**Hand-over: palm-sized quadcopter toy**

The customer packs boxed flying sets for a large toy manufacturer, who reopens the price every January. They need a bare aircraft with its battery. Remote, charging lead and clip-on propeller guard exist already.

- **Volume and price:** 100,000 a year. €5.50 ex works in the first year, then 3 % less each year.
- **Look:** a glossy red insect with glowing eyes and face, wavy lines of light on its back, and lit legs. No camera, no payload.
- **Size:** must lie in a 150 x 150 x 45 mm tray with the propellers in any position.
- **Mass:** 50 g at most, ready to fly.
- **Flight:** 0.09 h of hover per charge from one 3.7 V lithium cell, drawing about 11 W. It holds its height with the stick released. Used indoors and outdoors on still days.
- **Radio:** 2.4 GHz, 50 m in the open.
- **Charging lead:** takes a keyed two-pole plug of 2.0 mm pitch.
- **Guard:** has four pins, 1.4 mm thick and 3 mm long, pointing down on the corners of an 87 mm square. One corner lies outside each rotor axis.
- **Abuse:** a fall of 1 m onto carpet, in any attitude, and it flies again. If a propeller is blocked, all four stop within half a second.
- **Battery:** a child changes it without tools.
- **Safety:** sold for age 8 and up, under EN 71-1.

The price will be argued line by line, so they want common bought parts with a second source, and little hand work.

On our side: toolroom, presses for stamping, injection moulding, spray and pad printing, turning, ultrasonic welding, die cutting and hand assembly. Outside we have board makers and placers, spring and wire shops, die casters, extruders, and dealers in motors, cells and connectors.

# The design

## What 50 g in the air asks for

At the mass limit each rotor lifts 12.5 g, or 0.12 N. I open with a budget of 38 g. The bought motors (4 x 3.2 g), battery (8.7 g), lamps and connectors already take 22 g. With shells, board, screws and leads I now estimate 44 g, and use that below.

Other loads:

- **Fall of 1 m:** if carpet, legs and arms give 10 mm together, the mean deceleration is 1,000/10 = 100 g. The battery then pushes with 0.0087 x 981 = 8.5 N.
- **Guard:** an 87 mm square puts its pins 61.5 mm from the centre. The hole must clear the motor's collar, so the motor stands 6.5 mm further in, at 55 mm. That gives a 110 mm motor diagonal and 77.8 mm between neighbours.

## Choices that set the layout

| Choice | Taken | Weighed against it | Why that loses |
|---|---|---|---|
| Drive | 56 mm propellers straight on the motor shafts | 72 mm, the most the tray allows, geared down | Ideal hover power at 50 g falls only from 2.2 to 1.7 W, for a pinion, wheel, shaft and bearings at every corner |
| Frame | two shells that include arms and legs | a circuit board as the frame | An 87 mm square blank has over eight times the area of a 36.5 x 24 mm board, and still needs a body |
| Motor entry | from below, against a lip | from above | Thrust would pull on the grip alone |
| Battery closure | sprung tongue over the pack's end | hinged door | Another moulding and a hinge to fit |

The price decides the first two. The shells part at z = 18 mm, through the arms.

## Four rotors: what they need and what they get

Hover at 44 g is 0.108 N a rotor. Air speed through the disc is √(0.108/(2 x 1.2 x 0.00246)) = 4.3 m/s, so ideal power is 0.46 W. At half efficiency and 15,000 rpm (1,571 rad/s) the torque is 0.46/0.5/1,571 = 0.6 mN m.

| Per motor | Needs | Has |
|---|---|---|
| Hover | 0.6 mN m | 1.0 mN m rated |
| Full throttle, estimated 21,000 rpm and 21 g | 1.2 mN m | 2.0 mN m peak |
| Voltage at full throttle | 2,199 x 0.00078 + 1.54 x 1.1 = 3.4 V | 3.7 V nominal; cell and leads may drop 0.3 V of it at 6.2 A, to be measured |

A common 7 x 20 mm coreless motor serves. It has no gear and runs in its own two sintered bushes. Total thrust is 84 g, 1.9 times the weight. Full throttle exceeds the rated torque, so it is for bursts. Like hands sit on a diagonal, and the torques of the two diagonals cancel.

Each collar has a 7.01 mm bore, four slots and a 1 mm high bead of 6.92 mm, which grips the 7 mm can. The 1 mm lip above takes the thrust. A ledge in the leg, 0.3 mm below the end cap, takes a blow from above. Slots in leg and collar let air reach the can.

Thrust bends the arm by only 0.21 N x 35 mm = 7 N mm at the body. Crashes and vibration matter more, so the arm is a closed box 7.2 mm wide and 7.3 mm high. A screw beside the motor, a snap hook outside it and two tight pegs in six-sided sockets join its halves.

## Five minutes of cell, changed by a child

Motor current in hover is 0.59/0.78 = 0.76 A. Counting all of it against the pack, with no credit for switching, gives 3.0 A or 11 W. So 0.09 h takes 270 mAh, and I choose 300 mAh: 17 x 37 x 7 mm, 25C, good for 7.5 A against 6.2 A at full throttle.

The bay is 17.8 x 7.8 mm, so a pack that swells by a tenth to 7.7 mm has 0.1 mm left to slide in, to be gauged on the first shots. A foam pad in front takes up packs of 36 to 37.5 mm. Behind, a square barb reaches 1.8 mm over the end. Its tongue is 6 mm wide, 1.2 mm thick and 19.5 mm long, and lifts with 3 x 2,200 x 0.86 x 1.8/19.5³ = 1.4 N.

The plug stands 6.7 mm out of the tail for the fingers. Pulling it is the only off switch, which saves a part.

## Light, height and radio

- **Back:** one milky insert carries all four stripes, lit from the board.
- **Face:** it belongs to the lower shell, in unpigmented ABS under tinted lacquer without silver, so the eye lamps glow through. The mouth grille is cored thin for the same reason.
- **Legs:** a lamp in each arm shines down through a hole.
- **Height:** a pressure sensor under open-cell foam, with a 1 mm vent in the back.
- **Antenna:** a quarter wave at 2.4 GHz is 300/2.4/4 = 31 mm. It leaves at the tail, clear of the motors.

## How each piece is made at 100,000 a year

| Piece | Material | Process | What that asks of the shape |
|---|---|---|---|
| Upper shell | ABS, red lacquer | injection moulded | 1 mm walls, draft; slots open along the pull, so no slides |
| Lower shell | ABS, red lacquer | injection moulded, one slide | the slide forms the whole face from the front |
| Stripe insert | milky PC | injection moulded | all stripes on two bars |
| Eye lenses, left and right | milky PC | injection moulded | draft toward the front |
| Battery partition | black ABS | injection moulded | tongue and barb in one, barb cored |
| Propellers A and B | grey PP | injection moulded | 0.75 mm blades that fill to the tip |
| Flight board | FR4, four layers | etched, placed and reflowed | 0.8 mm, two screw holes |
| Sensor foam, battery pad | foam | die cut | plain rectangles |

Motors, lamps, pack, connectors and the thirteen 1.4 x 5 mm screws are bought. One screw size serves everywhere.

## Wires stay with the upper shell

Motor leads leave the end cap, climb beside the can and run in the hollow arm. Clips pinch them under the lamp leads, clear of the seam. They are soldered to pads under the board's edges. A funnel leads the antenna into its hole, and a clip takes a pull on it.

Order of assembly:

1. Stake the stripe insert into the upper shell.
2. Screw in the board, its antenna and power lead already soldered; press in the socket.
3. Press in the motors, fit the lamps, solder and try all leads.
4. Fit lenses, pad and partition in the lower shell.
5. Press the shells together and drive seven screws.
6. Press on the propellers, slide in the battery and plug it.

For service, once the battery is unplugged, the belly comes off with no wire attached. Propellers pull off; a motor must be unsoldered.

## Check against the brief

| Target | Verdict |
|---|---|
| Tray 150 x 150 x 45 mm | Met: 77.8 + 56 = 133.8 mm square over the tips, 38 mm high |
| 50 g | Estimated 44 g, 6 g over my budget; to be weighed |
| 0.09 h hover | To be tested. With 0.2 A for lamps and electronics, 0.3/3.2 = 0.094 h: little in hand; if it falls short, cell and bay must grow |
| About 11 W | Motors alone take 11 W on the cautious count; to be tested |
| Holds height, indoors and outdoors; 50 m radio | To be tested |
| Charging plug | Met: keyed, two poles, 2.0 mm |
| Guard pins | Nominally met: 1.4 mm pins have 0.1 mm a side in 1.6 mm holes on an 87 mm square. If the guard binds, the holes must be widened |
| Fall of 1 m | To be tested once the latch is stiffened: tail down, the pack's 8.5 N acts 2.3 mm under the tongue's middle and, without friction, lifts it 8.5 x 2.3 x 19.5²/(2 x 2,200 x 0.86) = 2.0 mm, past its 1.8 mm hold. The arm's strength in a fall on one leg must be worked out |
| Blocked propeller | Missed in hover, and to be tested. A blocked motor draws its voltage over 1.1 ohm: in hover, perhaps against a finger, (1,571 x 0.00078 + 0.76 x 1.1)/1.1 = 1.9 A, which the board's fixed limit of 2 A misses. So the limit must follow each motor's voltage, at 0.7 of its blocked current, with all four stopped after 0.3 s above it; this isn't in the model yet. That is 0.7 x 1.9 = 1.3 A in hover, where a free motor draws 0.76 A, and 0.7 x 3.4/1.1 = 2.2 A at full throttle, against 1.54 A. Some risk of a false stop in a gust remains, and the stop of all four must be timed with each propeller blocked at low throttle, in hover and at full throttle |
| Battery without tools | To be tested. The latch lifts with 1.4 N, and with more once it is stiffened; the pull that frees the plug is still to be measured |
| EN 71-1 | To be tested; blade tips, feet and lugs are rounded |
| Red insect, lit eyes, face, back and legs | Provided; brightness to be tested |
| €5.50, then 3 % less a year | Not costed, which must come before release. Direct drive, a small board, one slide, one screw size and no switch serve it |
| Second sources, little hand work | Not shown: name second makers, and time 24 soldered lead ends and 13 screws |

Weak spots still open:

- The centre of mass lies an estimated 1.7 mm behind the middle, so the rear rotors lift about 9 % more than the front ones: 11.5 g of their 21 g.
- The arm's first resonance is estimated near 300 Hz. Hover turns at 250 Hz and full throttle at 350 Hz, so a hard climb passes through it. The arm must be stiffened to lift it clear of 350 Hz.
- Motor and propeller grips need ±0.045 mm, so their core pins are fitted to the first shots: they start large and are ground down until the collar's bead measures 6.92 mm and the propeller's bore 0.97 mm.

design.py (build123d, millimetres) builds the pieces and their assembly, and ends with product, the parts list, where each made piece names the folder of its shop programs. Its other words: bodies: what moves as one, the first standing still; joins: how the copies of a body hold; joints: a tree, each at 0 in the pose drawn; cables: drawn only; order: each copy with the way it comes from, and how far; show: about six seconds of the product at work; set: formed after fitting; yearly: how many are made in a year; spec: the ratings, loads, sizes and flows of such a product; drives: what moves each axis; balances: it walks, flies, swims or balances; tolerances: datums, sizes and fits that matter, by piece. Part 1 of 2:

FILE: design.py
"""Palm-sized toy quadcopter, without its clip-on guard: two moulded shells, four coreless motors, one flight board, one pouch cell."""
import math
from functools import cache

from build123d import *


# ---------------------------------------------------------------- frame
MOTOR_DIAGONAL = 110
SEAM = 18  # height of the joint between the shells
WALL = 1.0
DRAFT = 1.0
ARMS = {"front left": -45, "front right": -135, "rear right": 135, "rear left": 45}
BLADE_ANGLES = {"front left": 114, "front right": 45, "rear right": 59, "rear left": 50}

# ---------------------------------------------------------------- back
PLAN = [(0, -27), (9.6, -27), (12, -22), (14.1, -14.5), (15.4, -7.5), (17.4, 6.5), (13.7, 33.4), (0, 34.6)]  # half outline at the seam
ROOF = [(-29, 26.2, 0.6), (-22, 28.6, 0.7), (-15, 30.1, 0.85), (-6, 31.7, 0.65), (3, 32.4, 0.12), (8, 32.3, 0), (20, 31, 0), (36, 28.8, 0)]  # y, crown, droop of the flank
ROOF_SLOPE, ROOF_RIDGE, ROOF_FLANK, ROOF_HALF = 0.39, 3, 11, 19
BEVEL = [(-8, 11.5, 26.5, 15.3, 23.2), (6.5, 15.5, 26.9, 17.4, 24.8), (36, 11.4, 25.2, 13.3, 22.8)]  # y, then x and z of the upper and lower edge of the shoulder facets
BEVEL_END, BEVEL_END_ANGLE = (12.5, -4.2), 35
DIMPLE_Y, DIMPLE_D, DIMPLE_DEPTH, DIMPLE_HOLE = 8, 2.2, 0.25, 1  # vents the pressure sensor
ANTENNA_Y, ANTENNA_D, ANTENNA_HOLE = 30.3, 1.1, 1.4
ANTENNA_FUNNEL, ANTENNA_CLIP, ANTENNA_GRIP = 2.6, (27.2, 26), 0.1  # a funnel leads the antenna into its hole, and a clip at this y and z takes a pull on it
STRIPES = [  # y, middle x, width
    [(-19, 4.2, 2.6), (-15.3, 5.5, 2.5), (-11, 6.3, 2.4), (-6, 6, 2.3), (-1, 4.9, 2.2), (4, 4.4, 2.1), (10, 4.7, 2), (16, 4.8, 1.8), (22, 4.2, 1.6), (29, 3.3, 1.1)],
    [(-21, 8.2, 2.9), (-18.5, 9.5, 2.7), (-15, 10.5, 2.4), (-11, 10.6, 2.3), (-6, 9.9, 2.2), (-1, 9.1, 2.2), (4, 8.9, 2.2), (10, 9, 2.1), (16, 8.8, 1.9), (22, 8.5, 1.6), (28.3, 8, 1.1)],
]
STRIPE_CROWN, STRIPE_PLAY = 0.55, 0.15
TIE_YS, TIE_WIDTH, TIE_HALF = (-4, 21.3), 4, 10.6  # bars that join the stripes under the back
STAKE_D, STAKE_HOLE, STAKE_HEAD_D, STAKE_HEAD_H, STAKE_DROP = 1.6, 1.85, 2.9, 0.75, 2.6

# ---------------------------------------------------------------- helmet
HELMET_Y, HELMET_Z, HELMET_SLOPE, HELMET_EGG = -26, 26, 0.4, 0.11
BRIM = (10.6, 10.7, -25.35)  # half width, half length, middle
HELMET_RING = [(-4, 12.2, 14, -24.4), (-1.6, 10.7, 12.5, -24.8), (-0.5, 9.2, 11, -25.4), (0, 7.5, 8.6, -26.3)]  # height, then as BRIM
OVAL, OVAL_STEP, OVAL_RISE = (7.15, 8.25, -26.3), 0.35, 1.8
FACE_SEAM = [(-21.9, SEAM), (-24.7, 23.1), (-37, 20.1), (-41, SEAM)]  # y, z: the seam climbs over the face
FACE_SEAM_HALF = 14

# ---------------------------------------------------------------- face and belly
HULL = {  # half outlines: five points of the face, then flank, shoulder, tail corner, tail
    5.4: [(0, -24.2), (2.4, -24), (4.3, -23.4), (4.2, -21), (4.4, -16.4), (6.8, -14.6), (10, 6.5), (8.7, 20.6), (0, 20.8)],
    8.5: [(0, -26.3), (3, -25.8), (5.3, -24.7), (6.7, -21.9), (7.9, -17), (10.1, -14.6), (12.3, 6.5), (10.7, 24.3), (0, 24.6)],
    11.6: [(0, -28.6), (3.6, -27.9), (6.5, -25.8), (9.4, -22.6), (11.6, -18.3), (12.3, -12.5), (14.5, 6.5), (12.1, 27.9), (0, 28.4)],
    14.8: [(0, -31), (4.1, -29.8), (7.4, -27.1), (10.2, -23.8), (12.1, -20.2), (14.2, -9), (16.3, 6.5), (13, 31.1), (0, 31.9)],
    SEAM: [(0, -33.4), (4.4, -31.7), (7.8, -28.2), (10.3, -24.7), (12, -21.8), *PLAN[4:]],
    21: [(0, -35.5), (4.6, -33.3), (8.1, -29.2), (10.5, -25), (12.2, -22), (15.9, -7.5), (18, 6.5), (14.1, 35), (0, 36.4)],
    24: [(0, -37.4), (4.8, -35), (8.4, -30.2), (10.7, -25.3), (12.4, -22.2), (16.3, -7.5), (18.5, 6.5), (14.5, 36), (0, 37.5)],
}
FACE_POINTS, FACE_WALL = 5, 1.4
BELLY, CHIN = 7, [(-23, 5), (-15, 7)]  # the underside
EYE = [(3.1, 15.7), (3.5, 14.5), (5, 14.2), (7.2, 15.3), (8.7, 17), (8.8, 18.6), (7.7, 18.8), (5.3, 17.4)]  # x, z
EYE_SOCKET = [(2.3, 14.5), (3.2, 13.7), (5.3, 13.7), (7.8, 15), (10.2, 17.6), (10.2, 20.6), (8, 19.7), (2.9, 16.8)]
SOCKET_DEPTH, SOCKET_END = 0.5, -24.6
NOSE_Z, NOSE_D, NOSE_DEPTH = 16.2, 2.5, 0.4
MOUTH = [(-25, 5.1), (-30.4, 12.7), (-30.6, 14), (-29.6, 14), (-23.2, 5.6), (-23.8, 5.1)]  # y, z
MOUTH_WIDTH, GROOVE_PITCH, GROOVE_WIDTH, GROOVE_DEPTH = 5.6, 1.4, 0.85, 0.4
MOUTH_ROOM = [(-23, 6.6), (-24.5, 6.6), (-28.8, 12.7), (-28.9, 16), (-23, 16)]  # y, z: thins the grille, so that the lamps glow through it
CHEEK_RIDGE, CHEEK_RIDGE_D = [(3.6, -23.1, 5.5), (3.9, -29, 13.5)], 1.3
LENS_BACK, LENS_LAMP, LENS_BOSS_D, LENS_TAB_TOP = -23.6, (5.3, 17.1), 4, 20.8
LENS_PLAY, LENS_END_PLAY, EYE_LAMP_Y = 0.1, 0.2, -21.8
BAY_HALF, BAY_HEIGHT = 8.9, 7.8  # room for a pack 17.5 wide that has swollen by a tenth
FLOOR_END, FLOOR_LEAD, LEDGE_Y = 22.4, (1.2, 0.4), 27  # the floor ends blunt, with a lead-in; the last guides also bear the partition
THUMB_Y, THUMB_W = 13, 12  # a notch in the floor lets a thumb slide the cell out
VENTS, VENT_SIZE, VENT_X, VENT_ANGLE = (-6, -1, 4, 9), (5, 2), 3.9, 25

# ---------------------------------------------------------------- arms and pods: u runs outward from the motor's axis, v across
ARM_ROOT, FLARE_R = -45, 18
ROOT_BLEND = [(1.3, -0.05), (0.6, 0.12), (0.15, 0.45), (-0.35, 1)]  # distance from the body's flank, and how much stouter the arm is there
ARM_UPPER = [(SEAM, 3.6, 6.6), (21.1, 2.7, 5.65), (22.2, 0.3, 5.3)]  # z, half width of the arm, radius of the pod
ARM_LOWER = [(14.9, 2.6, 6.2), (SEAM, 3.6, 6.6)]
POD_TOP, ARM_FLOOR = ARM_UPPER[-1][0], ARM_LOWER[0][0]
ARM_ROOM_UPPER = [(SEAM, 2.55, 5.55), (20.3, 1.9, 4.85), (POD_TOP - WALL, 0.3, 4.55)]
ARM_ROOM_LOWER = [(ARM_FLOOR + WALL, 1.85, 5.3), (SEAM, 2.55, 5.55)]
COLLAR_TOP, COLLAR_R, COLLAR_FOOT_R, COLLAR_BORE, COLLAR_HOLE = 29.3, 4.35, 4.55, 7.01, 4.8
BEAD_D, BEAD_Z, BEAD_H = 6.92, 25.8, 1  # a bead grips the 7 mm can, cold or hot, where the slotted collar gives most
LEDGE_PLAY, SEAT_PLAY = 0.3, 0.2  # under and round the motor in its leg
COLLAR_SLOT, COLLAR_SILL = 1.7, 23.4
LUG, LUG_R, LUG_DRAFT = [(2, 4.7), (11.2, 2.7)], 2.3, 3
LUG_HOLE_U, LUG_HOLE_D, LUG_WINDOW, LUG_EDGE = 6.5, 1.6, (1.3, 2.3), 0.3
HOOK_U, HOOK_T, HOOK_W, HOOK_BARB, HOOK_CATCH = 8.6, 1.0, 1.5, 0.5, 16.1
HOOK_PLAY, HOOK_ROOM = 0.2, 0.7  # over the barb, and behind the hook
LEG = [(3.2, 0), (4.7, 2.7)]  # r, z of the foot and its chamfer
LEG_SLOT, LEG_SLOT_TOP, LEG_SLOT_FLARE, FOOT_R, FOOT_H = 3.3, 13, 10, 2.5, 4.6
PEG_US, PEG_V, PEG_D, PEG_FLATS, PEG_BOSS, PEG_H = (-25.5, -20), 1.3, 1.4, 1.34, 3.3, 1.8  # round pegs, tight in six-sided sockets, pass the shear between the arm's halves
POD_SCREW, POD_SCREW_Z = (-8.5, 0.4), 16  # a screw beside each motor draws the halves shut
CLIP_SLOT, CLIP_T = 1.1, 1
WIRE_WAY, WIRE_WAY_FLARE = 3.6, 4  # the groove for the leads in the leg, at its foot; it opens toward the seam
GUIDE_U, ARM_LAMP_U, ARM_LAMP_Z, ARM_LAMP_HOLE, FORK_GRIP = -31, -14, 16.1, 2.3, 0.08
LEAD_OUT = {"front": 5.5, "rear": 3}  # straight run of the motor leads past the guide

# ---------------------------------------------------------------- motor, 7 x 20 coreless, and propeller
MOTOR_D, MOTOR_L, CAN_WALL, END_CAP = 7, 20, 0.3, 1.0
MOTOR_Z = COLLAR_TOP - WALL - MOTOR_L
SHAFT_D, SHAFT_OUT = 1, 6.2
MAGNET_D, MAGNET_L, COIL_D, COIL_T, COMMUTATOR_D = 5, 12, 6.1, 0.4, 1.8
BUSH_D, BUSH_L, TUBE_Z = 2.4, 1.6, 5.2
HUB_Z, HUB_D, HUB_H, HUB_NOSE = 30, 4, 8, 3.6
HUB_BORE, HUB_FLATS = 0.97, 0.9  # pressed on the 1 mm shaft; three crush flats keep the grip in a wide bore
BLADE = [  # radius, chord, pitch angle, thickness, height over the hub's foot; the outer blade is PP's least wall here
    (1.2, 3.5, 47, 1.1, 3), (3.5, 4.7, 38, 0.9, 3), (7, 6.3, 28, 0.8, 3.1), (11, 7.5, 22, 0.75, 3.1),
    (15.5, 8, 18, 0.75, 3.2), (20, 7.7, 15, 0.75, 3.3), (24, 6.8, 13, 0.75, 3.3), (28, 5.3, 11, 0.75, 3.3)]
BLADE_CAMBER, BLADE_EDGE, BLADE_CORNER = 0.04, 0.25, 0.8  # camber as a share of the chord; thickness of both edges; radius of the tip's corners
AEROFOIL = [(-0.5, 0), (-0.42, 0.7), (-0.28, 0.98), (0, 1), (0.3, 1), (0.44, 0.8), (0.5, 0)]  # place on the chord, from the trailing edge, and fullness

# ---------------------------------------------------------------- inside
SCREW_D, SCREW_L, SCREW_HEAD_D, SCREW_HEAD_H = 1.4, 5, 2.7, 1.16
PILOT, CLEAR, BOSS_D, WELL_D, WELL_FLOOR = 1.1, 1.7, 3.1, 3.3, 1.2
SHELL_SCREWS = [(-13.8, 5), (13.8, 5), (0, -19.5)]
BOARD_Z, BOARD_T, BOARD_HALF, BOARD_Y, BOARD_CORNER = 21, 0.8, 12, (-14, 22.5), 2
BOARD_SCREWS, BOARD_RESTS = [(0, -11), (0, 17)], (-3, 12)
PAD_X, MOTOR_PADS, LAMP_PADS = 10.3, {"front": (-7.4, -5.4), "rear": (14.1, 12.1)}, {"front": (-11, -9.4), "rear": (17.9, 16.3)}  # solder pads under the board's sides
EYE_PADS, EYE_PAD_Y, POWER_PADS = (4.5, 6.1), -12.4, (2, 20.4)
ANTENNA_PAD, BRAID_PAD = (6.2, 16.8), (5.9, 19)  # plated holes, as for the power leads
MOTOR_WIRE, LAMP_WIRE, POWER_WIRE = 0.6, 0.4, 1.3
BARO_AT, FOAM_SIZE, FOAM_T = (-7.9, 1), 5, 3
CELL, CELL_R, CELL_FRONT = (17, 37, 7), 1.5, -14  # size 701735, and 2 mm for the protection board taped on its rear end
CELL_Z, CELL_END, CELL_LEADS = BELLY + WALL, CELL_FRONT + CELL[1], (5.2, 6.7)
PAD_SIZE, PAD_T, PAD_SQUEEZE = (10, 6), 3, 1  # foam at the front stop keeps packs of 36 to 37.5 against the barb
STOP_Y = CELL_FRONT - PAD_T + PAD_SQUEEZE
PARTITION_Z, PARTITION_T, PARTITION_Y, PARTITION_HALF = CELL_Z + BAY_HEIGHT, 1.2, (STOP_Y - 0.6, 30), 9.6
TONGUE_ROOT, TONGUE_W, TONGUE_SLIT, FINGER_ROOM = 3.5, 6, 1, 12
BARB_DEPTH, BARB_FLAT, BARB_RAMP, TAB_DROP = 2.6, 1.2, 4.5, 0.4  # a square catch, 1.8 over the pack's end; a finger lifts it by its ramp
PARTITION_SCREWS = [(x, y) for x in (-10.9, 10.9) for y in (-3, 16)]
SOCKET, SOCKET_BACK, SOCKET_Z, PLUG, PLUG_IN = (7.6, 8.5, 4.8), 36.8, 22.4, (5.6, 9.5, 3.2), 5  # two poles at 2.0 mm pitch; the plug stands 6.7 out of the tail
EARS, EARS_Y, EARS_PLAY, SOCKET_GRIP = (14, 1.1), 32.1, 0.12, 0.08  # the socket's ears slide into slots behind the tail's wall
LAMP_BODY, LAMP_D, LAMP_DOME, LAMP_PITCH = (3.3, 2.4, 1.4), 1.8, 1.5, 2.54  # 1.8 mm LED
LENS_POCKET_D, LENS_POCKET_DEPTH = 1.9, 1.7  # lets the light into the lens

UP = (Align.CENTER, Align.CENTER, Align.MIN)
DOWN = (Align.CENTER, Align.CENTER, Align.MAX)
PODS = {name: Rot(0, 0, angle) * Pos(MOTOR_DIAGONAL / 2, 0, 0) for name, angle in ARMS.items()}


# ================================================================ curves and plain solids
def tan(degrees):
    return math.tan(math.radians(degrees))


def steps(first, last, count):
    return [first + (last - first) * k / (count - 1) for k in range(count)]


def blend(table, at):
    """The row at this value of the first column, on smooth curves through the table."""
    k = max(0, min(len(table) - 2, sum(row[0] <= at for row in table) - 1))
    before, a, b, after = table[max(k - 1, 0)], table[k], table[k + 1], table[min(k + 2, len(table) - 1)]
    h = b[0] - a[0]
    t = (at - a[0]) / h
    return [(1 + 2 * t) * (1 - t) ** 2 * a[i] + t * t * (3 - 2 * t) * b[i]
            + h * t * (1 - t) * ((1 - t) * (b[i] - before[i]) / (b[0] - before[0]) - t * (after[i] - a[i]) / (after[0] - a[0]))
            for i in range(1, len(a))]


def curve(points, closed=False):
    """A spline whose points are evenly numbered, so that the sections of a loft match."""
    return Edge.make_spline([Vector(p) for p in points], periodic=closed, parameters=list(range(len(points) + closed)))


def lines(points):
    return [Edge.make_line(a, b) for a, b in zip(points, points[1:])]


def whole(half):
    """A half outline from nose to tail, completed by its mirror image."""
    return half + [(-x, y) for x, y in half[-2:0:-1]]


def inset(points, by, rates=None):
    """An anticlockwise outline moved inward; rates, each point's shift a millimetre of height, keep a leaning wall at its thickness."""
    moved = []
    for i, p in enumerate(points):
        sides = ((i - 1, i), (i, (i + 1) % len(points)))
        normals = [(Vector(points[b]) - Vector(points[a])).normalized().cross(Vector(0, 0, 1)) for a, b in sides]
        depth = by[i] if isinstance(by, list) else by
        shift = sum((n * depth * math.hypot(1, n.dot(rates[i]) if rates else 0) for n in normals), Vector())
        moved.append(tuple(Vector(p) - shift / (1 + normals[0].dot(normals[1])))[:2])
    return moved


def post(x, y, z0, z1, d, draft=DRAFT):
    """A round boss or core pin: d across at z0, and wider by its draft toward z1."""
    wide = d / 2 + abs(z1 - z0) * tan(draft)
    return Solid.make_cone(d / 2, wide, abs(z1 - z0), Plane((x, y, z0), z_dir=(0, 0, z1 - z0)))


def rib(x0, x1, y0, y1, z0, z1, draft=0.5):
    """A rib or blade of steel: this size at z0, and thicker by its draft toward z1."""
    ends = [Wire.make_polygon([(min(x0, x1) - g, y0 - g, z), (max(x0, x1) + g, y0 - g, z), (max(x0, x1) + g, y1 + g, z), (min(x0, x1) - g, y1 + g, z)])
            for z, g in ((z0, 0), (z1, abs(z1 - z0) * tan(draft)))]
    return Solid.make_loft(ends, ruled=True)


def across(profile, half):
    """A side profile (y, z) drawn out to both sides."""
    return Solid.extrude(Face(Wire.make_polygon([(-half, y, z) for y, z in profile])), (2 * half, 0, 0))


def both_sides(shape):
    return [shape, shape.mirror(Plane.YZ)]


def at_pods(*shapes):
    return [shape.moved(pod) for pod in PODS.values() for shape in shapes]


# ================================================================ the back and the helmet
def roof_z(x, y, depth=0.0):
    """Height of the back, or of the surface that lies depth under it."""
    def height(x, y):
        crown, droop = blend(ROOF, y)
        return crown - ROOF_SLOPE * (math.hypot(x, ROOF_RIDGE) - ROOF_RIDGE) - droop * (x / ROOF_FLANK) ** 4
    z = height(x, y)
    return z - depth * math.hypot(1, (height(x + 0.01, y) - z) * 100, (height(x, y + 0.01) - z) * 100)


ANTENNA_Z = roof_z(0, ANTENNA_Y, WALL / 2)


@cache
def roof(depth=0.0):
    """All that lies under the back."""
    sections = []
    for y in steps(ROOF[0][0], ROOF[-1][0], 14):
        top = [(x, y, roof_z(x, y, depth)) for x in steps(-ROOF_HALF, ROOF_HALF, 17)]
        sections.append(Wire([curve(top), *lines([top[-1], (ROOF_HALF, y, 0), (-ROOF_HALF, y, 0), top[0]])]))
    return Solid.make_loft(sections)


def egg(half_width, half_length, middle, z, slope=0.0):
    """The helmet's outline, blunter at the back, on a plane that leans toward the nose."""
    turns = steps(0, 2 * math.pi, 17)[:-1]
    plan = [(half_width * (math.sin(t) + HELMET_EGG * math.sin(2 * t)), middle + half_length * math.cos(t)) for t in turns]
    return Wire([curve([(x, y, z + slope * (y - HELMET_Y)) for x, y in plan], closed=True)])


@cache
def brim(wall=0.0):
    """The helmet's upright rim, with its draft."""
    width, length, middle = BRIM
    return Solid.make_loft([egg(width - wall + g, length - wall + g, middle, HELMET_Z - g / tan(1.5)) for g in (0.22, -0.22)], ruled=True)


def helmet(wall=0.0):
    drop = 1.25 * wall
    width, length, middle = OVAL
    with BuildPart() as part:
        add(Solid.make_loft([egg(a - wall / 2, b - wall / 2, y, HELMET_Z + h - drop, HELMET_SLOPE) for h, a, b, y in HELMET_RING]))
        h, a, b, y = HELMET_RING[0]
        add(Solid.extrude(Face(egg(a - wall / 2, b - wall / 2, y, HELMET_Z + h - drop, HELMET_SLOPE)), (0, 0, -12)))
        add(brim(wall), mode=Mode.INTERSECT)
        if not wall:  # a groove runs round the oval
            add(Solid.make_loft([egg(width + g, length + g, middle, HELMET_Z + h, HELMET_SLOPE) for g, h in ((-0.1, -OVAL_STEP), (0.3, 0.5))], ruled=True), mode=Mode.SUBTRACT)
        base = HELMET_Z - 0.1 - drop
        crown = [egg(f * (width - 0.45), f * (length - 0.45), middle, base + OVAL_RISE * (1 - f * f), HELMET_SLOPE) for f in steps(1, 0.05, 6)]
        add(Solid.make_loft([egg(width - 0.35, length - 0.35, middle, base - 0.6, HELMET_SLOPE), crown[0]], ruled=True))
        add(Solid.make_loft(crown))
    return part.part


def bevel(wall=0.0):
    """What the facets along the shoulder take off the back; their upper edge is a small step."""
    sections = []
    for y, x0, z0, x1, z1 in BEVEL:
        top, low = (Vector(x - 0.75 * wall, y, z - 0.7 * wall) for x, z in ((x0, z0), (x1, z1)))
        out = low + (low - top) * 0.5
        sections.append(Wire.make_polygon([top, out, out + Vector(0, 0, 8), top + Vector(-0.3, 0, 4)]))
    end = Plane((*BEVEL_END, 26), z_dir=(tan(BEVEL_END_ANGLE), 1, 0.1))
    return Solid.make_loft(sections, ruled=True).split(end.offset(-wall))


def back(wall=0.0):
    """The body above the seam, or with a wall the room inside it."""
    outlines = [Wire.make_polygon([(x, y, z) for x, y in inset(whole(PLAN), wall + (z - SEAM) * tan(1.5))]) for z in (SEAM - 1, 34)]
    top = HELMET_Z + HELMET_SLOPE * (BRIM[2] + BRIM[1] - HELMET_Y) - 0.5 - 1.3 * wall
    with BuildPart() as part:
        add(Solid.make_loft(outlines, ruled=True))
        add(roof(wall), mode=Mode.INTERSECT)
        add(both_sides(bevel(wall)), mode=Mode.SUBTRACT)
        split(bisect_by=Plane((0, BRIM[2] + BRIM[1], top), z_dir=(0, -0.5, 1)), keep=Keep.BOTTOM)
        add(helmet(wall))
    return part.part


def stripe_rows(table):
    return [(y, *blend(table, y)) for y in steps(table[0][0], table[-1][0], 19)]


def stripe_slot(table):
    rows = stripe_rows(table)
    rows[-1] = (rows[-1][0] + STRIPE_PLAY, *rows[-1][1:])
    left, right = ([(x + side * (w / 2 + STRIPE_PLAY), y, BOARD_Z) for y, x, w in rows] for side in (-1, 1))
    outline = Wire([curve(left), Edge.make_line(left[-1], right[-1]), curve(right), Edge.make_line(right[0], left[0])])
    return Solid.extrude(Face(outline), (0, 0, 12.5)).cut(brim(-0.1)).solids().sort_by(SortBy.VOLUME)[-1]


@cache
def under_seam(reach=70):
    """All that lies on the lower shell's side of the seam."""
    with BuildPart() as part:
        add(across(FACE_SEAM, FACE_SEAM_HALF))
        add(rib(-FACE_SEAM_HALF + 0.7, FACE_SEAM_HALF - 0.7, -reach, 0, SEAM + 6, SEAM, 5), mode=Mode.INTERSECT)
        with Locations((0, 0, SEAM)):
            Box(2 * reach, 2 * reach, 40, align=DOWN)
    return part.part


# ================================================================ arms, pods and legs
def arm_outline(z, half, radius, root):
    """The arm flares into the round pod."""
    run = math.sqrt((radius + FLARE_R) ** 2 - (half + FLARE_R) ** 2)
    touch = radius / (radius + FLARE_R)
    edges = [Edge.make_line((root, -half, z), (root, half, z))]
    meet = [(-run * touch, side * (half + FLARE_R) * touch, z) for side in (1, -1)]
    for side, point in zip((1, -1), meet):
        edges += [Edge.make_line((root, side * half, z), (-run, side * half, z)), Edge.make_tangent_arc((-run, side * half, z), (1, 0, 0), point)]
    return Wire([*edges, Edge.make_three_point_arc(meet[0], (radius, 0, z), meet[1])])


def arm(rows, root=ARM_ROOT):
    return Solid.make_loft([arm_outline(*row, root) for row in rows], ruled=True)


def flank_x(y, z):
    """How far out the body's side lies, near the seam."""
    def along(outline):
        (x0, y0), (x1, y1) = next((a, b) for a, b in zip(outline[4:], outline[5:]) if b[1] >= y)
        return x0 + (x1 - x0) * (y - y0) / (y1 - y0)
    if z >= SEAM:
        return along([*HULL[SEAM][:4], *PLAN[2:]]) - (z - SEAM) * tan(1.5)
    below = max(level for level in HULL if level < SEAM)
    return along(HULL[SEAM]) + (along(HULL[below]) - along(HULL[SEAM])) * (SEAM - z) / (SEAM - below)


def arm_roots(rows):
    """The blends where the four arms meet the body."""
    way = math.copysign(1, rows[0][0] + rows[-1][0] - 2 * SEAM)
    blends = []
    for name in ("front left", "rear left"):
        def section(grow, out=None, u=-38):
            corners = [(half + grow * (1 if half > 1 else 0.2), z + way * grow * (z != SEAM)) for z, half, _ in sorted(rows, key=lambda row: abs(row[0] - SEAM))]
            points = []
            for v, z in [*corners, *[(-v, z) for v, z in corners[::-1]]]:
                reach = u
                for _ in range(0 if out is None else 12):
                    p = (PODS[name] * Pos(reach, v, z)).position
                    reach += flank_x(p.Y, z) + out - p.X
                points.append((PODS[name] * Pos(reach, v, z)).position)
            return Wire.make_polygon(points)
        blends += both_sides(Solid.make_loft([section(-0.3, u=-26), *[section(grow, out) for out, grow in ROOT_BLEND], section(0, u=-42)], ruled=True))
    return blends


def lug(z, wall=0.0):
    """The ear outside the motor that the propeller guard clips over, from the seam to z."""
    (u0, v0), (u1, v1) = LUG
    with BuildPart() as part:
        with BuildSketch(Plane.XY.offset(SEAM)) as plan:
            Polygon((u0, wall - v0), (u1 - wall, wall - v1), (u1 - wall, v1 - wall), (u0, v0 - wall), align=None)
            fillet(plan.vertices().group_by(Axis.X)[-1], LUG_R - wall)
        extrude(amount=abs(z - SEAM), dir=(0, 0, math.copysign(1, z - SEAM)), taper=LUG_DRAFT)
        if not wall:
            fillet(part.edges().group_by(Axis.Z)[-1 if z > SEAM else 0].sort_by(Axis.X)[1:], 0.45)
    return part.part


def turned(profile):
    """A solid of revolution about z from (r, z) corners; a third number rounds that corner."""
    with BuildPart() as part:
        with BuildSketch(Plane.XZ) as section:
            Polygon(*[p[:2] for p in profile], align=None)
            for p in profile:
                if len(p) > 2:
                    fillet(section.vertices().sort_by_distance((p[0], p[1], 0))[0], p[2])
        revolve(axis=Axis.Z)
    return part.part


def collar_slots():
    """Four slots let the collar grip the can, and notch the lip over it."""
    inner = COLLAR_BORE / 2
    with BuildPart() as part:
        with BuildSketch(Plane.YZ.offset(2)) as outline:
            with Locations((0, COLLAR_SILL)):
                Trapezoid(COLLAR_SLOT, 8, 91, align=(Align.CENTER, Align.MIN))
            fillet(outline.vertices().group_by(Axis.Y)[0], 0.5)
        extrude(amount=4)
        add(post(0, 0, COLLAR_SILL + 8.5, COLLAR_SILL - 0.1, 2 * (inner - 0.02 - 8.6 * tan(3)), 3), mode=Mode.SUBTRACT)
    return [part.part.rotate(Axis.Z, angle) for angle in (0, 90, 180, 270)]


def lug_window():
    """The steel that forms the top of the hook's barb leaves this window."""
    length, width = LUG_WINDOW
    ends = [Wire.make_polygon([(HOOK_U, -width / 2 + g, z), (HOOK_U + length - g, -width / 2 + g, z), (HOOK_U + length - g, width / 2 - g, z), (HOOK_U, width / 2 - g, z)])
            for z in (HOOK_CATCH, POD_TOP + 1) for g in [(POD_TOP - z) * tan(3)]]
    return Solid.make_loft(ends, ruled=True)


def lug_mouths():
    """The lug's hole and window have soft edges."""
    length, width = LUG_WINDOW
    with BuildPart() as window:
        for z, grow in ((POD_TOP - LUG_EDGE, -0.15), (POD_TOP + 0.1, LUG_EDGE)):
            with BuildSketch(Plane((HOOK_U + length / 2, 0, z))):
                RectangleRounded(length + 2 * grow, width + 2 * grow, 0.3 + grow)
        loft(ruled=True)
    return [window.part, post(LUG_HOLE_U, 0, POD_TOP - LUG_EDGE - 0.1, POD_TOP + 0.1, LUG_HOLE_D - 0.1, 38)]


@cache
def upper_arm():
    with BuildPart() as part:
        add(arm(ARM_UPPER))
        add(lug(POD_TOP))
        add(turned([(0, POD_TOP), (COLLAR_FOOT_R + 0.5, POD_TOP), (COLLAR_FOOT_R, POD_TOP + 0.5, 1), (COLLAR_R, COLLAR_TOP, 0.7), (0, COLLAR_TOP)]))
    return part.part


@cache
def upper_arm_room():
    bore, ceiling, lip = COLLAR_BORE / 2, POD_TOP - WALL, COLLAR_TOP - WALL
    low, high = BEAD_Z - BEAD_H / 2, BEAD_Z + BEAD_H / 2
    with BuildPart() as part:
        add(arm(ARM_ROOM_UPPER, ARM_ROOT - 1))
        add(lug(ceiling, WALL))
        add(turned([(0, ceiling), (bore + 0.5, ceiling), (bore + 0.07, ceiling + 0.8), (bore + 0.03, low - 0.5), (BEAD_D / 2, low), (BEAD_D / 2, high),
                    (bore + 0.02, high + 0.5), (bore, lip), (0, lip)]))
    return part.part


def peg_socket(u):
    with BuildPart() as part:
        add(post(u, PEG_V, SEAM, POD_TOP - 0.5, PEG_BOSS))
        with BuildSketch(Plane((u, PEG_V, SEAM + PEG_H + 0.5))):
            RegularPolygon(PEG_FLATS / 2, 6, major_radius=False, rotation=30)
        extrude(amount=-PEG_H - 1, taper=-0.5, mode=Mode.SUBTRACT)
    return part.part.solid()


def clip_jaw(u, v):
    """It stands across the wires' slot from a boss or guide whose edge lies at v."""
    return rib(u - CLIP_T / 2, u + CLIP_T / 2, -3.2, v - CLIP_SLOT, SEAM + 0.1, ARM_ROOM_UPPER[1][0] + 0.7)


def pod_boss():
    return screw_boss(*POD_SCREW, SEAM, POD_TOP - 0.5, POD_SCREW_Z + SCREW_L + 0.5 - SEAM)


def upper_arm_fittings():
    """Snap hook, the fork that holds the lamp, screw boss, peg sockets and wire clips."""
    (screw_u, screw_v), edge = POD_SCREW, PEG_V - PEG_BOSS / 2
    tip, notch = ARM_FLOOR, (LAMP_BODY[0] - FORK_GRIP) / 2
    hook = [(HOOK_U - HOOK_T - 0.1, POD_TOP - 0.5), (HOOK_U - HOOK_T, tip + 0.3), (HOOK_U - HOOK_T + 0.2, tip), (HOOK_U - 0.2, tip),
            (HOOK_U + HOOK_BARB, HOOK_CATCH - 0.3), (HOOK_U + HOOK_BARB, HOOK_CATCH), (HOOK_U, HOOK_CATCH), (HOOK_U, POD_TOP - 0.5)]
    blade = Solid.extrude(Face(Wire.make_polygon([(a, -2, z) for a, z in hook])), (0, 4, 0)) & rib(0, 12, -HOOK_W / 2, HOOK_W / 2, tip - 0.1, POD_TOP)
    with BuildPart() as fork:
        add(rib(ARM_LAMP_U - notch - WALL, ARM_LAMP_U + notch + WALL, 0.1, 1, ARM_LAMP_Z + 0.2, POD_TOP - 0.5))
        add(rib(ARM_LAMP_U - notch, ARM_LAMP_U + notch, -1, 2, ARM_LAMP_Z + LAMP_BODY[2], ARM_LAMP_Z), mode=Mode.SUBTRACT)
        add(rib(ARM_LAMP_U - notch + 0.1, ARM_LAMP_U + notch - 0.1, -1, 2, ARM_LAMP_Z + 0.7, ARM_LAMP_Z, 35), mode=Mode.SUBTRACT)
    return [blade.solid(), fork.part.solid(), pod_boss()[0], rib(screw_u - 0.9, screw_u + 0.9, screw_v + 1, 3.3, SEAM + 0.1, POD_TOP - 0.5),
            *map(peg_socket, PEG_US), rib(GUIDE_U - CLIP_T / 2, GUIDE_U + CLIP_T / 2, edge, 2.7, SEAM + 0.1, POD_TOP - 0.5),
            clip_jaw(screw_u, screw_v - BOSS_D / 2), *[clip_jaw(u, edge) for u in (PEG_US[1], GUIDE_U)]]


def leg_slots():
    """Three cooling slots run out through the foot; the side toward the body stays shut for the wires."""
    (r0, z0), (z1, _, r1) = LEG[1], ARM_LOWER[0]
    lean = (r1 - r0) / (z1 - z0)
    edge = math.sqrt((r0 + lean * (LEG_SLOT_TOP - z0)) ** 2 - LEG_SLOT ** 2 / 4)
    way = Vector(-lean, 0, -1) * (LEG_SLOT_TOP + 1)
    with BuildPart() as part:
        with BuildSketch(Plane.XY.offset(LEG_SLOT_TOP)):  # the walls flare, which blunts their edges and leaves a stout neck at the foot
            Polygon(*[(edge + u, side * (LEG_SLOT / 2 + u * tan(LEG_SLOT_FLARE))) for u, side in ((-3.1, -1), (2, -1), (2, 1), (-3.1, 1))], align=None)
        extrude(amount=way.length, dir=way.normalized())
        fillet(part.edges().group_by(Axis.Z)[-1].sort_by(Axis.X)[1:3], 0.5)
        add(post(0, 0, -2, LEG_SLOT_TOP + 1, 2 * FOOT_R), mode=Mode.SUBTRACT)
    return [part.part.rotate(Axis.Z, angle) for angle in (-90, 0, 90)]


@cache
def lower_arm():
    with BuildPart() as part:
        add(arm(ARM_LOWER))
        add(turned([(0, 0), (*LEG[0], 0.4), (*LEG[1], 1), (ARM_LOWER[0][2], ARM_FLOOR), (0, ARM_FLOOR)]))
        add(lug(ARM_FLOOR))
        add(leg_slots(), mode=Mode.SUBTRACT)
        add(post(0, 0, FOOT_H - WALL, -1, 2 * (FOOT_R - WALL) - 0.2), mode=Mode.SUBTRACT)
        add(post(ARM_LAMP_U, 0, ARM_FLOOR + WALL + 0.2, ARM_FLOOR - 1, ARM_LAMP_HOLE), mode=Mode.SUBTRACT)
        add(post(*POD_SCREW, POD_SCREW_Z, ARM_FLOOR - 1, WELL_D - 0.2), mode=Mode.SUBTRACT)
        add(post(*POD_SCREW, SEAM + 0.5, POD_SCREW_Z - 0.1, CLEAR - 0.05, 0.6), mode=Mode.SUBTRACT)
        add(rib(HOOK_U - HOOK_T - HOOK_ROOM - 0.1, HOOK_U + 1.1, -1.2, 1.2, HOOK_CATCH + HOOK_PLAY, ARM_FLOOR - 1, 1), mode=Mode.SUBTRACT)
    return part.part


@cache
def lower_arm_room():
    floor, seat, ledge = ARM_FLOOR + WALL, MOTOR_D / 2 + SEAT_PLAY, MOTOR_Z - LEDGE_PLAY
    catch, behind, (screw_u, screw_v) = HOOK_CATCH + HOOK_PLAY, HOOK_U - HOOK_T - HOOK_ROOM, POD_SCREW
    with BuildPart() as part:
        add(arm(ARM_ROOM_LOWER, ARM_ROOT - 1))
        add(lug(floor, WALL))
        # a ledge just under the motor's end cap takes a blow from above
        add(turned([(0, FOOT_H), (FOOT_R + 0.2, FOOT_H), (FOOT_R + 0.45, ledge), (seat, ledge), (seat + 0.3, LEG_SLOT_TOP + WALL),
                    (ARM_ROOM_LOWER[0][2] - 0.3, LEG_SLOT_TOP + WALL), (ARM_ROOM_LOWER[0][2] - 0.1, floor), (0, floor)]))
        # the wires climb beside the can
        add(turned([(0, FOOT_H + 0.5), (MOTOR_D / 2 + 0.5, FOOT_H + 0.5), (ARM_ROOM_LOWER[0][2] - 0.05, floor), (0, floor)]) & rib(-8, -2, -WIRE_WAY / 2, WIRE_WAY / 2, 2, floor + 1, WIRE_WAY_FLARE))
        add(rib(behind - WALL, 12, -4, 4, catch + WALL, floor - 1), mode=Mode.SUBTRACT)
        add(rib(behind, HOOK_U + 0.1, -1.1, 1.1, catch - 0.15, SEAM - 0.3, 3))
        add([rib(u - 1, u + 1, PEG_V - 1, 3.3, SEAM, floor - 0.5) for u in PEG_US], mode=Mode.SUBTRACT)
        add(rib(screw_u - 2.4, screw_u + 2.4, -4, 4, POD_SCREW_Z + WALL - 0.1, floor - 0.5), mode=Mode.SUBTRACT)
        add(rib(screw_u - BOSS_D / 2, screw_u + BOSS_D / 2, screw_v - BOSS_D / 2, 4, SEAM, floor - 0.5), mode=Mode.SUBTRACT)
    return part.part


def arm_pegs():
    peg = turned([(0, SEAM - 0.5), (PEG_D / 2 + 0.03, SEAM - 0.5), (PEG_D / 2, SEAM + PEG_H - 0.4), (PEG_D / 2 - 0.3, SEAM + PEG_H), (0, SEAM + PEG_H)])
    return [peg.moved(Pos(u, PEG_V)) for u in PEG_US]


# ================================================================ upper shell
@cache
def upper_skin():
    """The outside of the upper shell with all that the cavity cuts into it."""
    crown = roof_z(0, DIMPLE_Y)
    ball = (DIMPLE_D ** 2 / 4 + DIMPLE_DEPTH ** 2) / (2 * DIMPLE_DEPTH)
    with BuildPart() as pod:
        add(upper_arm())
        add([*collar_slots(), lug_window()], mode=Mode.SUBTRACT)
        add(lug_mouths(), mode=Mode.SUBTRACT)
        add(post(0, 0, COLLAR_TOP - WALL - 0.5, COLLAR_TOP + 1, COLLAR_HOLE), mode=Mode.SUBTRACT)
        add(post(LUG_HOLE_U, 0, POD_TOP - WALL - 0.5, POD_TOP + 1, LUG_HOLE_D), mode=Mode.SUBTRACT)
    with BuildPart() as part:
        add(back())
        add([slot for table in STRIPES for slot in both_sides(stripe_slot(table))], mode=Mode.SUBTRACT)
        add(post(0, ANTENNA_Y, roof_z(0, ANTENNA_Y) - 2, 34, ANTENNA_HOLE), mode=Mode.SUBTRACT)
        with Locations((0, DIMPLE_Y, crown - DIMPLE_DEPTH + ball)):
            Sphere(ball, rotation=(90, 0, 0), mode=Mode.SUBTRACT)
        add(post(0, DIMPLE_Y, crown - 2, 34, DIMPLE_HOLE), mode=Mode.SUBTRACT)
        add(at_pods(pod.part))
        add(arm_roots(ARM_UPPER))
    return part.part


def stake(y, headed):
    """A peg that is melted over the stripe insert's bar."""
    seat = roof_z(0, y) - STAKE_DROP
    with BuildPart() as part:
        with Locations((0, y, seat)):
            Cylinder(STAKE_D / 2, STAKE_DROP - WALL / 2, align=UP)
            if headed:
                Cylinder(STAKE_HEAD_D / 2, STAKE_HEAD_H, align=DOWN)
            else:
                Cylinder(STAKE_D / 2, STAKE_HEAD_H * (STAKE_HEAD_D / STAKE_D) ** 2, align=DOWN)
    return part.part


def screw_boss(x, y, foot, top, depth):
    """A boss that hangs from top down to foot (or stands, if top lies lower), cored for a thread-forming screw."""
    way = math.copysign(1, top - foot)
    hole = turned([(0, -way), (SCREW_D / 2, -way), (SCREW_D / 2, 0), (PILOT / 2 + 0.03, 0.3 * way), (PILOT / 2 + 0.03 - depth * tan(0.55), depth * way), (0, depth * way)])
    return post(x, y, foot, top, BOSS_D, 0.6), hole.moved(Pos(x, y, foot))


def socket_pocket():
    """Two angles on the tail's wall: the socket is pressed between them, and its ears lie between them and the wall."""
    face, side, jaw = EARS_Y - EARS[1] / 2 - EARS_PLAY, EARS[0] / 2 + 0.2, (SOCKET[0] - SOCKET_GRIP) / 2
    foot, top = SOCKET_Z - SOCKET[2] / 2 + 0.2, SOCKET_Z + SOCKET[2] / 2
    with BuildPart() as part:
        add(rib(jaw - 1.5, side + WALL, face - WALL, face, foot, 31))
        add(rib(side, side + WALL, face - WALL, 35, foot, 31))
        add(rib(-jaw, jaw, face - 2, face + 1, top, foot - 1, 0.2), mode=Mode.SUBTRACT)
        add(Solid.extrude(Face(Wire.make_polygon([(jaw + x, face - 2, foot + z) for x, z in ((-0.1, 1.2), (-0.1, -0.1), (0.6, -0.1))])), (0, 3, 0)), mode=Mode.SUBTRACT)
    return both_sides(part.part)


def antenna_clip():
    y, z = ANTENNA_CLIP
    half = (ANTENNA_D - ANTENNA_GRIP) / 2
    return rib(-half - WALL, half + WALL, y - CLIP_T / 2, y + CLIP_T / 2, z - ANTENNA_D, 31).cut(rib(-half, half, y - 1, y + 1, z + ANTENNA_D, z - 2))


@cache
def upper_room():
    """The room under the upper shell, down through the seam, less the bosses, ribs and hooks that hang into it."""
    board_top = BOARD_Z + BOARD_T
    bosses = [screw_boss(x, y, foot, 33, roof_z(x, y, 1.3 * WALL) - foot) for foot, places in ((SEAM, SHELL_SCREWS), (board_top, BOARD_SCREWS)) for x, y in places]
    nose_y, side_x, side_y = SHELL_SCREWS[2][1], *SHELL_SCREWS[1]
    (lamp_x, lamp_z), lamp_back, bar = LENS_LAMP, EYE_LAMP_Y + LAMP_BODY[2], LENS_BACK + LENS_END_PLAY
    with BuildPart() as part:
        add(back(WALL))
        add(at_pods(upper_arm_room()))
        add([boss for boss, _ in bosses], mode=Mode.SUBTRACT)
        add(both_sides(rib(side_x + 1, 19, side_y - 0.6, side_y + 0.6, SEAM, 30)), mode=Mode.SUBTRACT)
        for y in BOARD_RESTS:
            add(both_sides(rib(BOARD_HALF - 0.7, 19, y - 0.6, y + 0.6, board_top, 31)), mode=Mode.SUBTRACT)
        add([*socket_pocket(), antenna_clip()], mode=Mode.SUBTRACT)
        add(rib(-SOCKET[0] / 2 - 0.1, SOCKET[0] / 2 + 0.1, EARS_Y, 36, SOCKET_Z + SOCKET[2] / 2, SEAM - 1, 4))
        add(post(0, ANTENNA_Y, ANTENNA_Z, ANTENNA_Z - 1, ANTENNA_HOLE - 0.2, math.degrees(math.atan((ANTENNA_FUNNEL - ANTENNA_HOLE + 0.2) / 2))))
        add([hole for _, hole in bosses])
        add(under_seam())
        # a bar with a lead-in backs the lenses, and an angle on each end of it seats the eye's lamp
        add(across([(bar + y, LENS_TAB_TOP + z) for y, z in ((0, -0.4), (0.5, -1.4), (1.2, -1.4), (1.3, 10), (-0.1, 10))], lamp_x), mode=Mode.SUBTRACT)
        add(both_sides(rib(lamp_x - 0.5, lamp_x + 0.5, bar + 0.6, lamp_back + 0.5, lamp_z + LAMP_BODY[1] / 2, 31)), mode=Mode.SUBTRACT)
        add(both_sides(rib(lamp_x - 0.5, lamp_x + 0.5, lamp_back + 0.02, lamp_back + 1, lamp_z + 0.2, 31)), mode=Mode.SUBTRACT)
        add(rib(-0.6, 0.6, LENS_BACK + 0.5, nose_y - 1, LENS_TAB_TOP, 31), mode=Mode.SUBTRACT)
        add(at_pods(*upper_arm_fittings()), mode=Mode.SUBTRACT)
        add(at_pods(pod_boss()[1]))
        add(at_pods(*collar_slots(), lug_window()), mode=Mode.SUBTRACT)
    return part.part


def under_arms():
    """The ends of the hooks and lamp forks, which reach below the seam."""
    return at_pods(*[fitting & Solid.make_box(80, 20, 10, Plane((-60, -10, SEAM - 10))) for fitting in upper_arm_fittings()[:2]])


@cache
def make_upper_shell(headed=True):
    with BuildPart() as part:
        add(upper_skin())
        add(upper_room(), mode=Mode.SUBTRACT)
        add([solid for piece in under_arms() for solid in piece.solids()])
        add([stake(y, headed) for y in TIE_YS])
    return part.part


# ================================================================ lower shell
@cache
def hull(wall=0.0, face_wall=0.0):
    """Face and belly in one loft, or with walls the room inside them."""
    levels, sections = list(HULL), []
    for k, z in enumerate(levels):
        below, above = levels[max(k - 1, 0)], levels[min(k + 1, len(levels) - 1)]
        rates = [(Vector(b) - Vector(a)) / (above - below) for a, b in zip(whole(HULL[below]), whole(HULL[above]))]
        depths = [face_wall if min(i, len(rates) - i) < FACE_POINTS - 1 else wall for i in range(len(rates))]
        points = [(x, y, z) for x, y in inset(whole(HULL[z]), depths, rates)]
        face = points[1 - FACE_POINTS:] + points[:FACE_POINTS]
        sections.append(Wire([curve(face), *lines(points[FACE_POINTS - 1:2 - FACE_POINTS])]))
    (chin_y, chin_z), (belly_y, _) = CHIN
    with BuildPart() as part:
        add(Solid.make_loft(sections))
        add(across([(-40, 0), (-40, chin_z + wall * 1.4), (chin_y, chin_z + wall * 1.4), (belly_y, BELLY + wall), (40, BELLY + wall), (40, 0)], 25), mode=Mode.SUBTRACT)
    return part.part


def forward(outline, y0, y1, grow=0.0, draft=0.0):
    """A rounded outline (x, z) drawn along y; it is narrower by its draft toward y1."""
    ends = [Wire([curve([(x, y, z) for x, z in inset(outline, abs(y - y0) * tan(draft) - grow)], closed=True)]) for y in (y0, y1)]
    return Solid.make_loft(ends, ruled=True)


@cache
def face_cuts():
    """Eye sockets, eye windows and the dimple in the nose: a slide forms them, and all the face round them, from the front."""
    with BuildPart() as eye:
        add(forward(EYE_SOCKET, -40, SOCKET_END))
        add(hull(SOCKET_DEPTH, SOCKET_DEPTH), mode=Mode.SUBTRACT)
        add(forward(EYE, -39, LENS_BACK))
    nose = Solid.make_cylinder(NOSE_D / 2, 12, Plane((0, -40, NOSE_Z), z_dir=(0, 1, 0))).cut(hull(NOSE_DEPTH, NOSE_DEPTH))
    return [*both_sides(eye.part), nose]


def mouth():
    (y0, z0), (y1, z1) = MOUTH[:2]
    slope = Vector(0, y1 - y0, z1 - z0)
    with BuildPart() as part:
        add(across(MOUTH, MOUTH_WIDTH))
        add(rib(-MOUTH_WIDTH / 2, MOUTH_WIDTH / 2, -40, -20, z0 - 1, z1 + 3), mode=Mode.INTERSECT)
        with BuildSketch(Plane(Vector(0, y1, z1) - slope * 0.03)):
            with GridLocations(GROOVE_PITCH, 1, 3, 1):
                Ellipse(GROOVE_WIDTH / 2, GROOVE_DEPTH * slope.length / slope.Z)
        extrude(amount=slope.length + 1, dir=-slope.normalized(), mode=Mode.SUBTRACT)
    return part.part


def cheek_ridge():
    """Round in front, and straight behind so that the slide leaves it."""
    low, high = map(Vector, CHEEK_RIDGE)
    with BuildPart() as part:
        with BuildSketch(Plane(low)):
            with Locations((0, 0.5)):
                SlotCenterToCenter(1.2, CHEEK_RIDGE_D, rotation=90)
        extrude(amount=(high - low).length, dir=(high - low).normalized())
    return part.part

@cache
def lower_skin():
    """The outside of the lower shell with all that the cavity cuts into it."""
    with BuildPart() as part:
        add(hull())
        add(mouth())
        add(both_sides(cheek_ridge()))
        add(at_pods(lower_arm()))
        add(arm_roots(ARM_LOWER))
        for x, y in SHELL_SCREWS:
            add(post(x, y, SEAM - WELL_FLOOR, 0, WELL_D, 0.6), mode=Mode.SUBTRACT)
            add(post(x, y, SEAM + 7, SEAM - WELL_FLOOR - 0.1, CLEAR - 0.1, 0.6), mode=Mode.SUBTRACT)
        with BuildSketch(Plane.XY.offset(BELLY - 1)):
            for side in (-1, 1):
                with Locations(*[(side * VENT_X, y) for y in VENTS]):
                    SlotOverall(*VENT_SIZE, rotation=side * VENT_ANGLE)
            with Locations((0, THUMB_Y + THUMB_W)):
                SlotOverall(2 * THUMB_W, THUMB_W, rotation=90)
        extrude(amount=WALL + 1.5, mode=Mode.SUBTRACT)
    return part.part


def cell_guides(y, reach):
    """An upright rib on each side of the pack, with a lead-in at both ends."""
    corners = [(BAY_HALF, 0.25), (BAY_HALF + 0.5, 0.6), (reach, 0.6)]
    ends = [Wire.make_polygon([(x - g, y + side * (half + g), z) for side in (-1, 1) for x, half in corners[::-side]]) for z, g in ((PARTITION_Z, 0), (6, 0.09))]
    return both_sides(Solid.make_loft(ends, ruled=True))


@cache
def lower_room():
    """The room in the lower shell, up through the seam, less its screw wells, bosses and the battery's stop."""
    bosses = [screw_boss(x, y, PARTITION_Z, 6, SCREW_L + 0.3) for x, y in PARTITION_SCREWS]
    (side_x, side_y), (run, drop) = SHELL_SCREWS[1], FLOOR_LEAD
    with BuildPart() as part:
        add(hull(WALL, FACE_WALL))
        add(at_pods(lower_arm_room()))
        add(across(MOUTH_ROOM, MOUTH_WIDTH / 2 - WALL))
        # the bay's mouth is open up to the seam
        add(across([(FLOOR_END - run - 1, SEAM + 1), (FLOOR_END - run - 1, CELL_Z), (FLOOR_END - run, CELL_Z), (FLOOR_END, CELL_Z - drop), (FLOOR_END + 0.1, BELLY - 0.5),
                    (37, BELLY - 0.5), (37, SEAM + 1)], 12) & rib(-BAY_HALF, BAY_HALF, 0, 38, BELLY - 1, SEAM + 2, 3))
        add([post(x, y, SEAM, 4, WELL_D + 2 * WALL - 0.2, 0.6) for x, y in SHELL_SCREWS], mode=Mode.SUBTRACT)
        add(both_sides(rib(side_x, 19, side_y - 1.6, side_y + 1.6, SEAM, 8)), mode=Mode.SUBTRACT)
        add([boss for boss, _ in bosses], mode=Mode.SUBTRACT)
        for x, y in PARTITION_SCREWS[2:]:
            add(cell_guides(y, x - PILOT), mode=Mode.SUBTRACT)
        add(cell_guides(LEDGE_Y, ROOF_HALF), mode=Mode.SUBTRACT)
        add(rib(-PAD_SIZE[0] / 2 - 0.5, PAD_SIZE[0] / 2 + 0.5, STOP_Y - 1.2, STOP_Y - 0.04, PARTITION_Z, 5), mode=Mode.SUBTRACT)
        add([hole for _, hole in bosses])
    return part.part


@cache
def make_lower_shell():
    with BuildPart() as part:
        add(lower_skin())
        add(face_cuts(), mode=Mode.SUBTRACT)
        add(lower_room(), mode=Mode.SUBTRACT)
        add(under_seam(), mode=Mode.INTERSECT)
        add(at_pods(*arm_pegs()))
    return part.part


# ================================================================ light pieces
def stripe(table):
    sections = []
    for y, x, width in stripe_rows(table):
        left, right = x - width / 2, x + width / 2
        top = [(left, y, roof_z(left, y) - 0.05), (x, y, roof_z(x, y) + STRIPE_CROWN * width / 2), (right, y, roof_z(right, y) - 0.05)]
        under = [(side, y, roof_z(side, y, 2 * WALL - 0.2)) for side in (right, left)]
        sections.append(Wire([curve(top), *lines([top[-1], *under, top[0]])]))
    return Solid.make_loft(sections).cut(brim(-0.1 - STRIPE_PLAY)).solids().sort_by(SortBy.VOLUME)[-1]


@cache
def make_stripe_insert():
    with BuildPart() as part:
        with Locations(*[(0, y, SEAM) for y in TIE_YS]):
            Box(2 * TIE_HALF, TIE_WIDTH, 20, align=UP)
        add(roof(WALL + 0.03), mode=Mode.INTERSECT)
        add(roof(2 * WALL + 0.05), mode=Mode.SUBTRACT)
        add([ridge for table in STRIPES for ridge in both_sides(stripe(table))])
        for y in TIE_YS:
            with Locations((0, y, roof_z(0, y) - STAKE_DROP)):
                Cylinder(TIE_WIDTH / 2 - 0.2, 1, align=UP)
                Cylinder(STAKE_HOLE / 2, 3, align=UP, mode=Mode.SUBTRACT)
    return part.part


@cache
def make_left_eye_lens():
    x, z = LENS_LAMP
    with BuildPart() as flange:
        with BuildSketch(Plane.XZ.offset(-LENS_BACK)):
            with Locations((x, z)):
                Circle(LENS_BOSS_D / 2)
        extrude(amount=8, taper=DRAFT)
        with BuildSketch(Plane.XZ.offset(-LENS_BACK)):
            with Locations((x - 0.6, z)):
                Rectangle(2, LENS_TAB_TOP - z, align=(Align.CENTER, Align.MIN))
        extrude(amount=1.1)
        add(hull(WALL + 0.05, FACE_WALL + 0.05), mode=Mode.INTERSECT)
    with BuildPart() as part:
        add(forward(EYE, LENS_BACK, -33, -LENS_PLAY, 0.6))
        add(hull(SOCKET_DEPTH - 0.1, SOCKET_DEPTH - 0.1), mode=Mode.INTERSECT)
        add(flange.part)
        with Locations(Plane((x, LENS_BACK, z), z_dir=(0, 1, 0))):
            Hole(LENS_POCKET_D / 2, LENS_POCKET_DEPTH)
    return part.part


@cache
def make_right_eye_lens():
    with BuildPart() as part:
        add(make_left_eye_lens())
        mirror(about=Plane.YZ, mode=Mode.REPLACE)
    return part.part


# ================================================================ propellers
def blade_rows():
    """Sections along the blade; the last ones round the corners of its tip."""
    tip = BLADE[-1][0]
    rows = [(r, *blend(BLADE, r)) for r in steps(BLADE[0][0], tip - 3 * BLADE_CORNER, 11)]
    for turn in (0, 30, 55):
        r = tip - BLADE_CORNER * (math.sin(math.radians(55)) - math.sin(math.radians(turn)))
        chord, *rest = blend(BLADE, r)
        rows.append((r, chord - 2 * BLADE_CORNER * (1 - math.cos(math.radians(turn))), *rest))
    return rows


def camber_point(row, place, up=0.0):
    """A point over the blade's mean line; place runs from -0.5 at the trailing edge to 0.5 at the leading one, the high one, toward +y."""
    radius, chord, angle, _, height = row
    run = chord * math.cos(math.radians(angle))
    arch = BLADE_CAMBER * chord * chord / run * (1 - 4 * place * place)
    return radius, place * run, height + place * run * tan(angle) + arch + up


def blade_section(row):
    """A thin cambered section with a nose and a tail cut square to the same thickness."""
    body = row[3] / math.cos(math.radians(row[2])) - BLADE_EDGE
    top, under = ([camber_point(row, place, side * (BLADE_EDGE + body * full) / 2) for place, full in AEROFOIL] for side in (1, -1))
    return Wire([curve(top), Edge.make_line(top[-1], under[-1]), curve(under[::-1]), Edge.make_line(under[0], top[0])])


@cache
def make_propeller_b():
    """Turns anticlockwise, seen from above."""
    waist, r, depth = HUB_H - HUB_NOSE, HUB_D / 2, MOTOR_Z + MOTOR_L + SHAFT_OUT - HUB_Z
    blade = Solid.make_loft([blade_section(row) for row in blade_rows()])
    with BuildPart() as part:
        with BuildSketch(Plane.XZ):
            with BuildLine():
                Polyline((0.5, HUB_H), (0, HUB_H), (0, 0.8), (0.8, 0), (r - 0.1, 0), (r, waist))
                Spline((r, waist), (0.5, HUB_H), tangents=((-0.02, 1), (-1, 0.3)), tangent_scalars=(1.3, 0.7))
            make_face()
        revolve(axis=Axis.Z)
        with BuildSketch():
            Circle(HUB_BORE / 2)
            RegularPolygon(HUB_FLATS / 2, 3, major_radius=False, mode=Mode.INTERSECT)
        extrude(amount=depth, mode=Mode.SUBTRACT)
        add([blade, blade.rotate(Axis.Z, 180)])
    return part.part


@cache
def make_propeller_a():
    """Turns clockwise."""
    with BuildPart() as part:
        add(make_propeller_b())
        mirror(about=Plane.XZ, mode=Mode.REPLACE)
    return part.part


# ================================================================ battery partition and flight board
def barb_pocket():
    """Cores the barb out from above, and lowers its end so that it lifts clear of the socket."""
    near, low, top = CELL_END + PARTITION_T, PARTITION_Z - BARB_DEPTH + PARTITION_T + 0.2, PARTITION_Z + PARTITION_T
    tip = CELL_END + BARB_FLAT + BARB_RAMP
    hollow = across([(near, top), (near + 0.05, low), (near + 0.3, low), (tip, top - TAB_DROP + 0.1), (tip, top)], TONGUE_W / 2 - WALL)
    return hollow.fuse(across([(near, top), (tip + 0.5, top - TAB_DROP), (tip + 1.5, top)], TONGUE_W / 2 + 0.5))
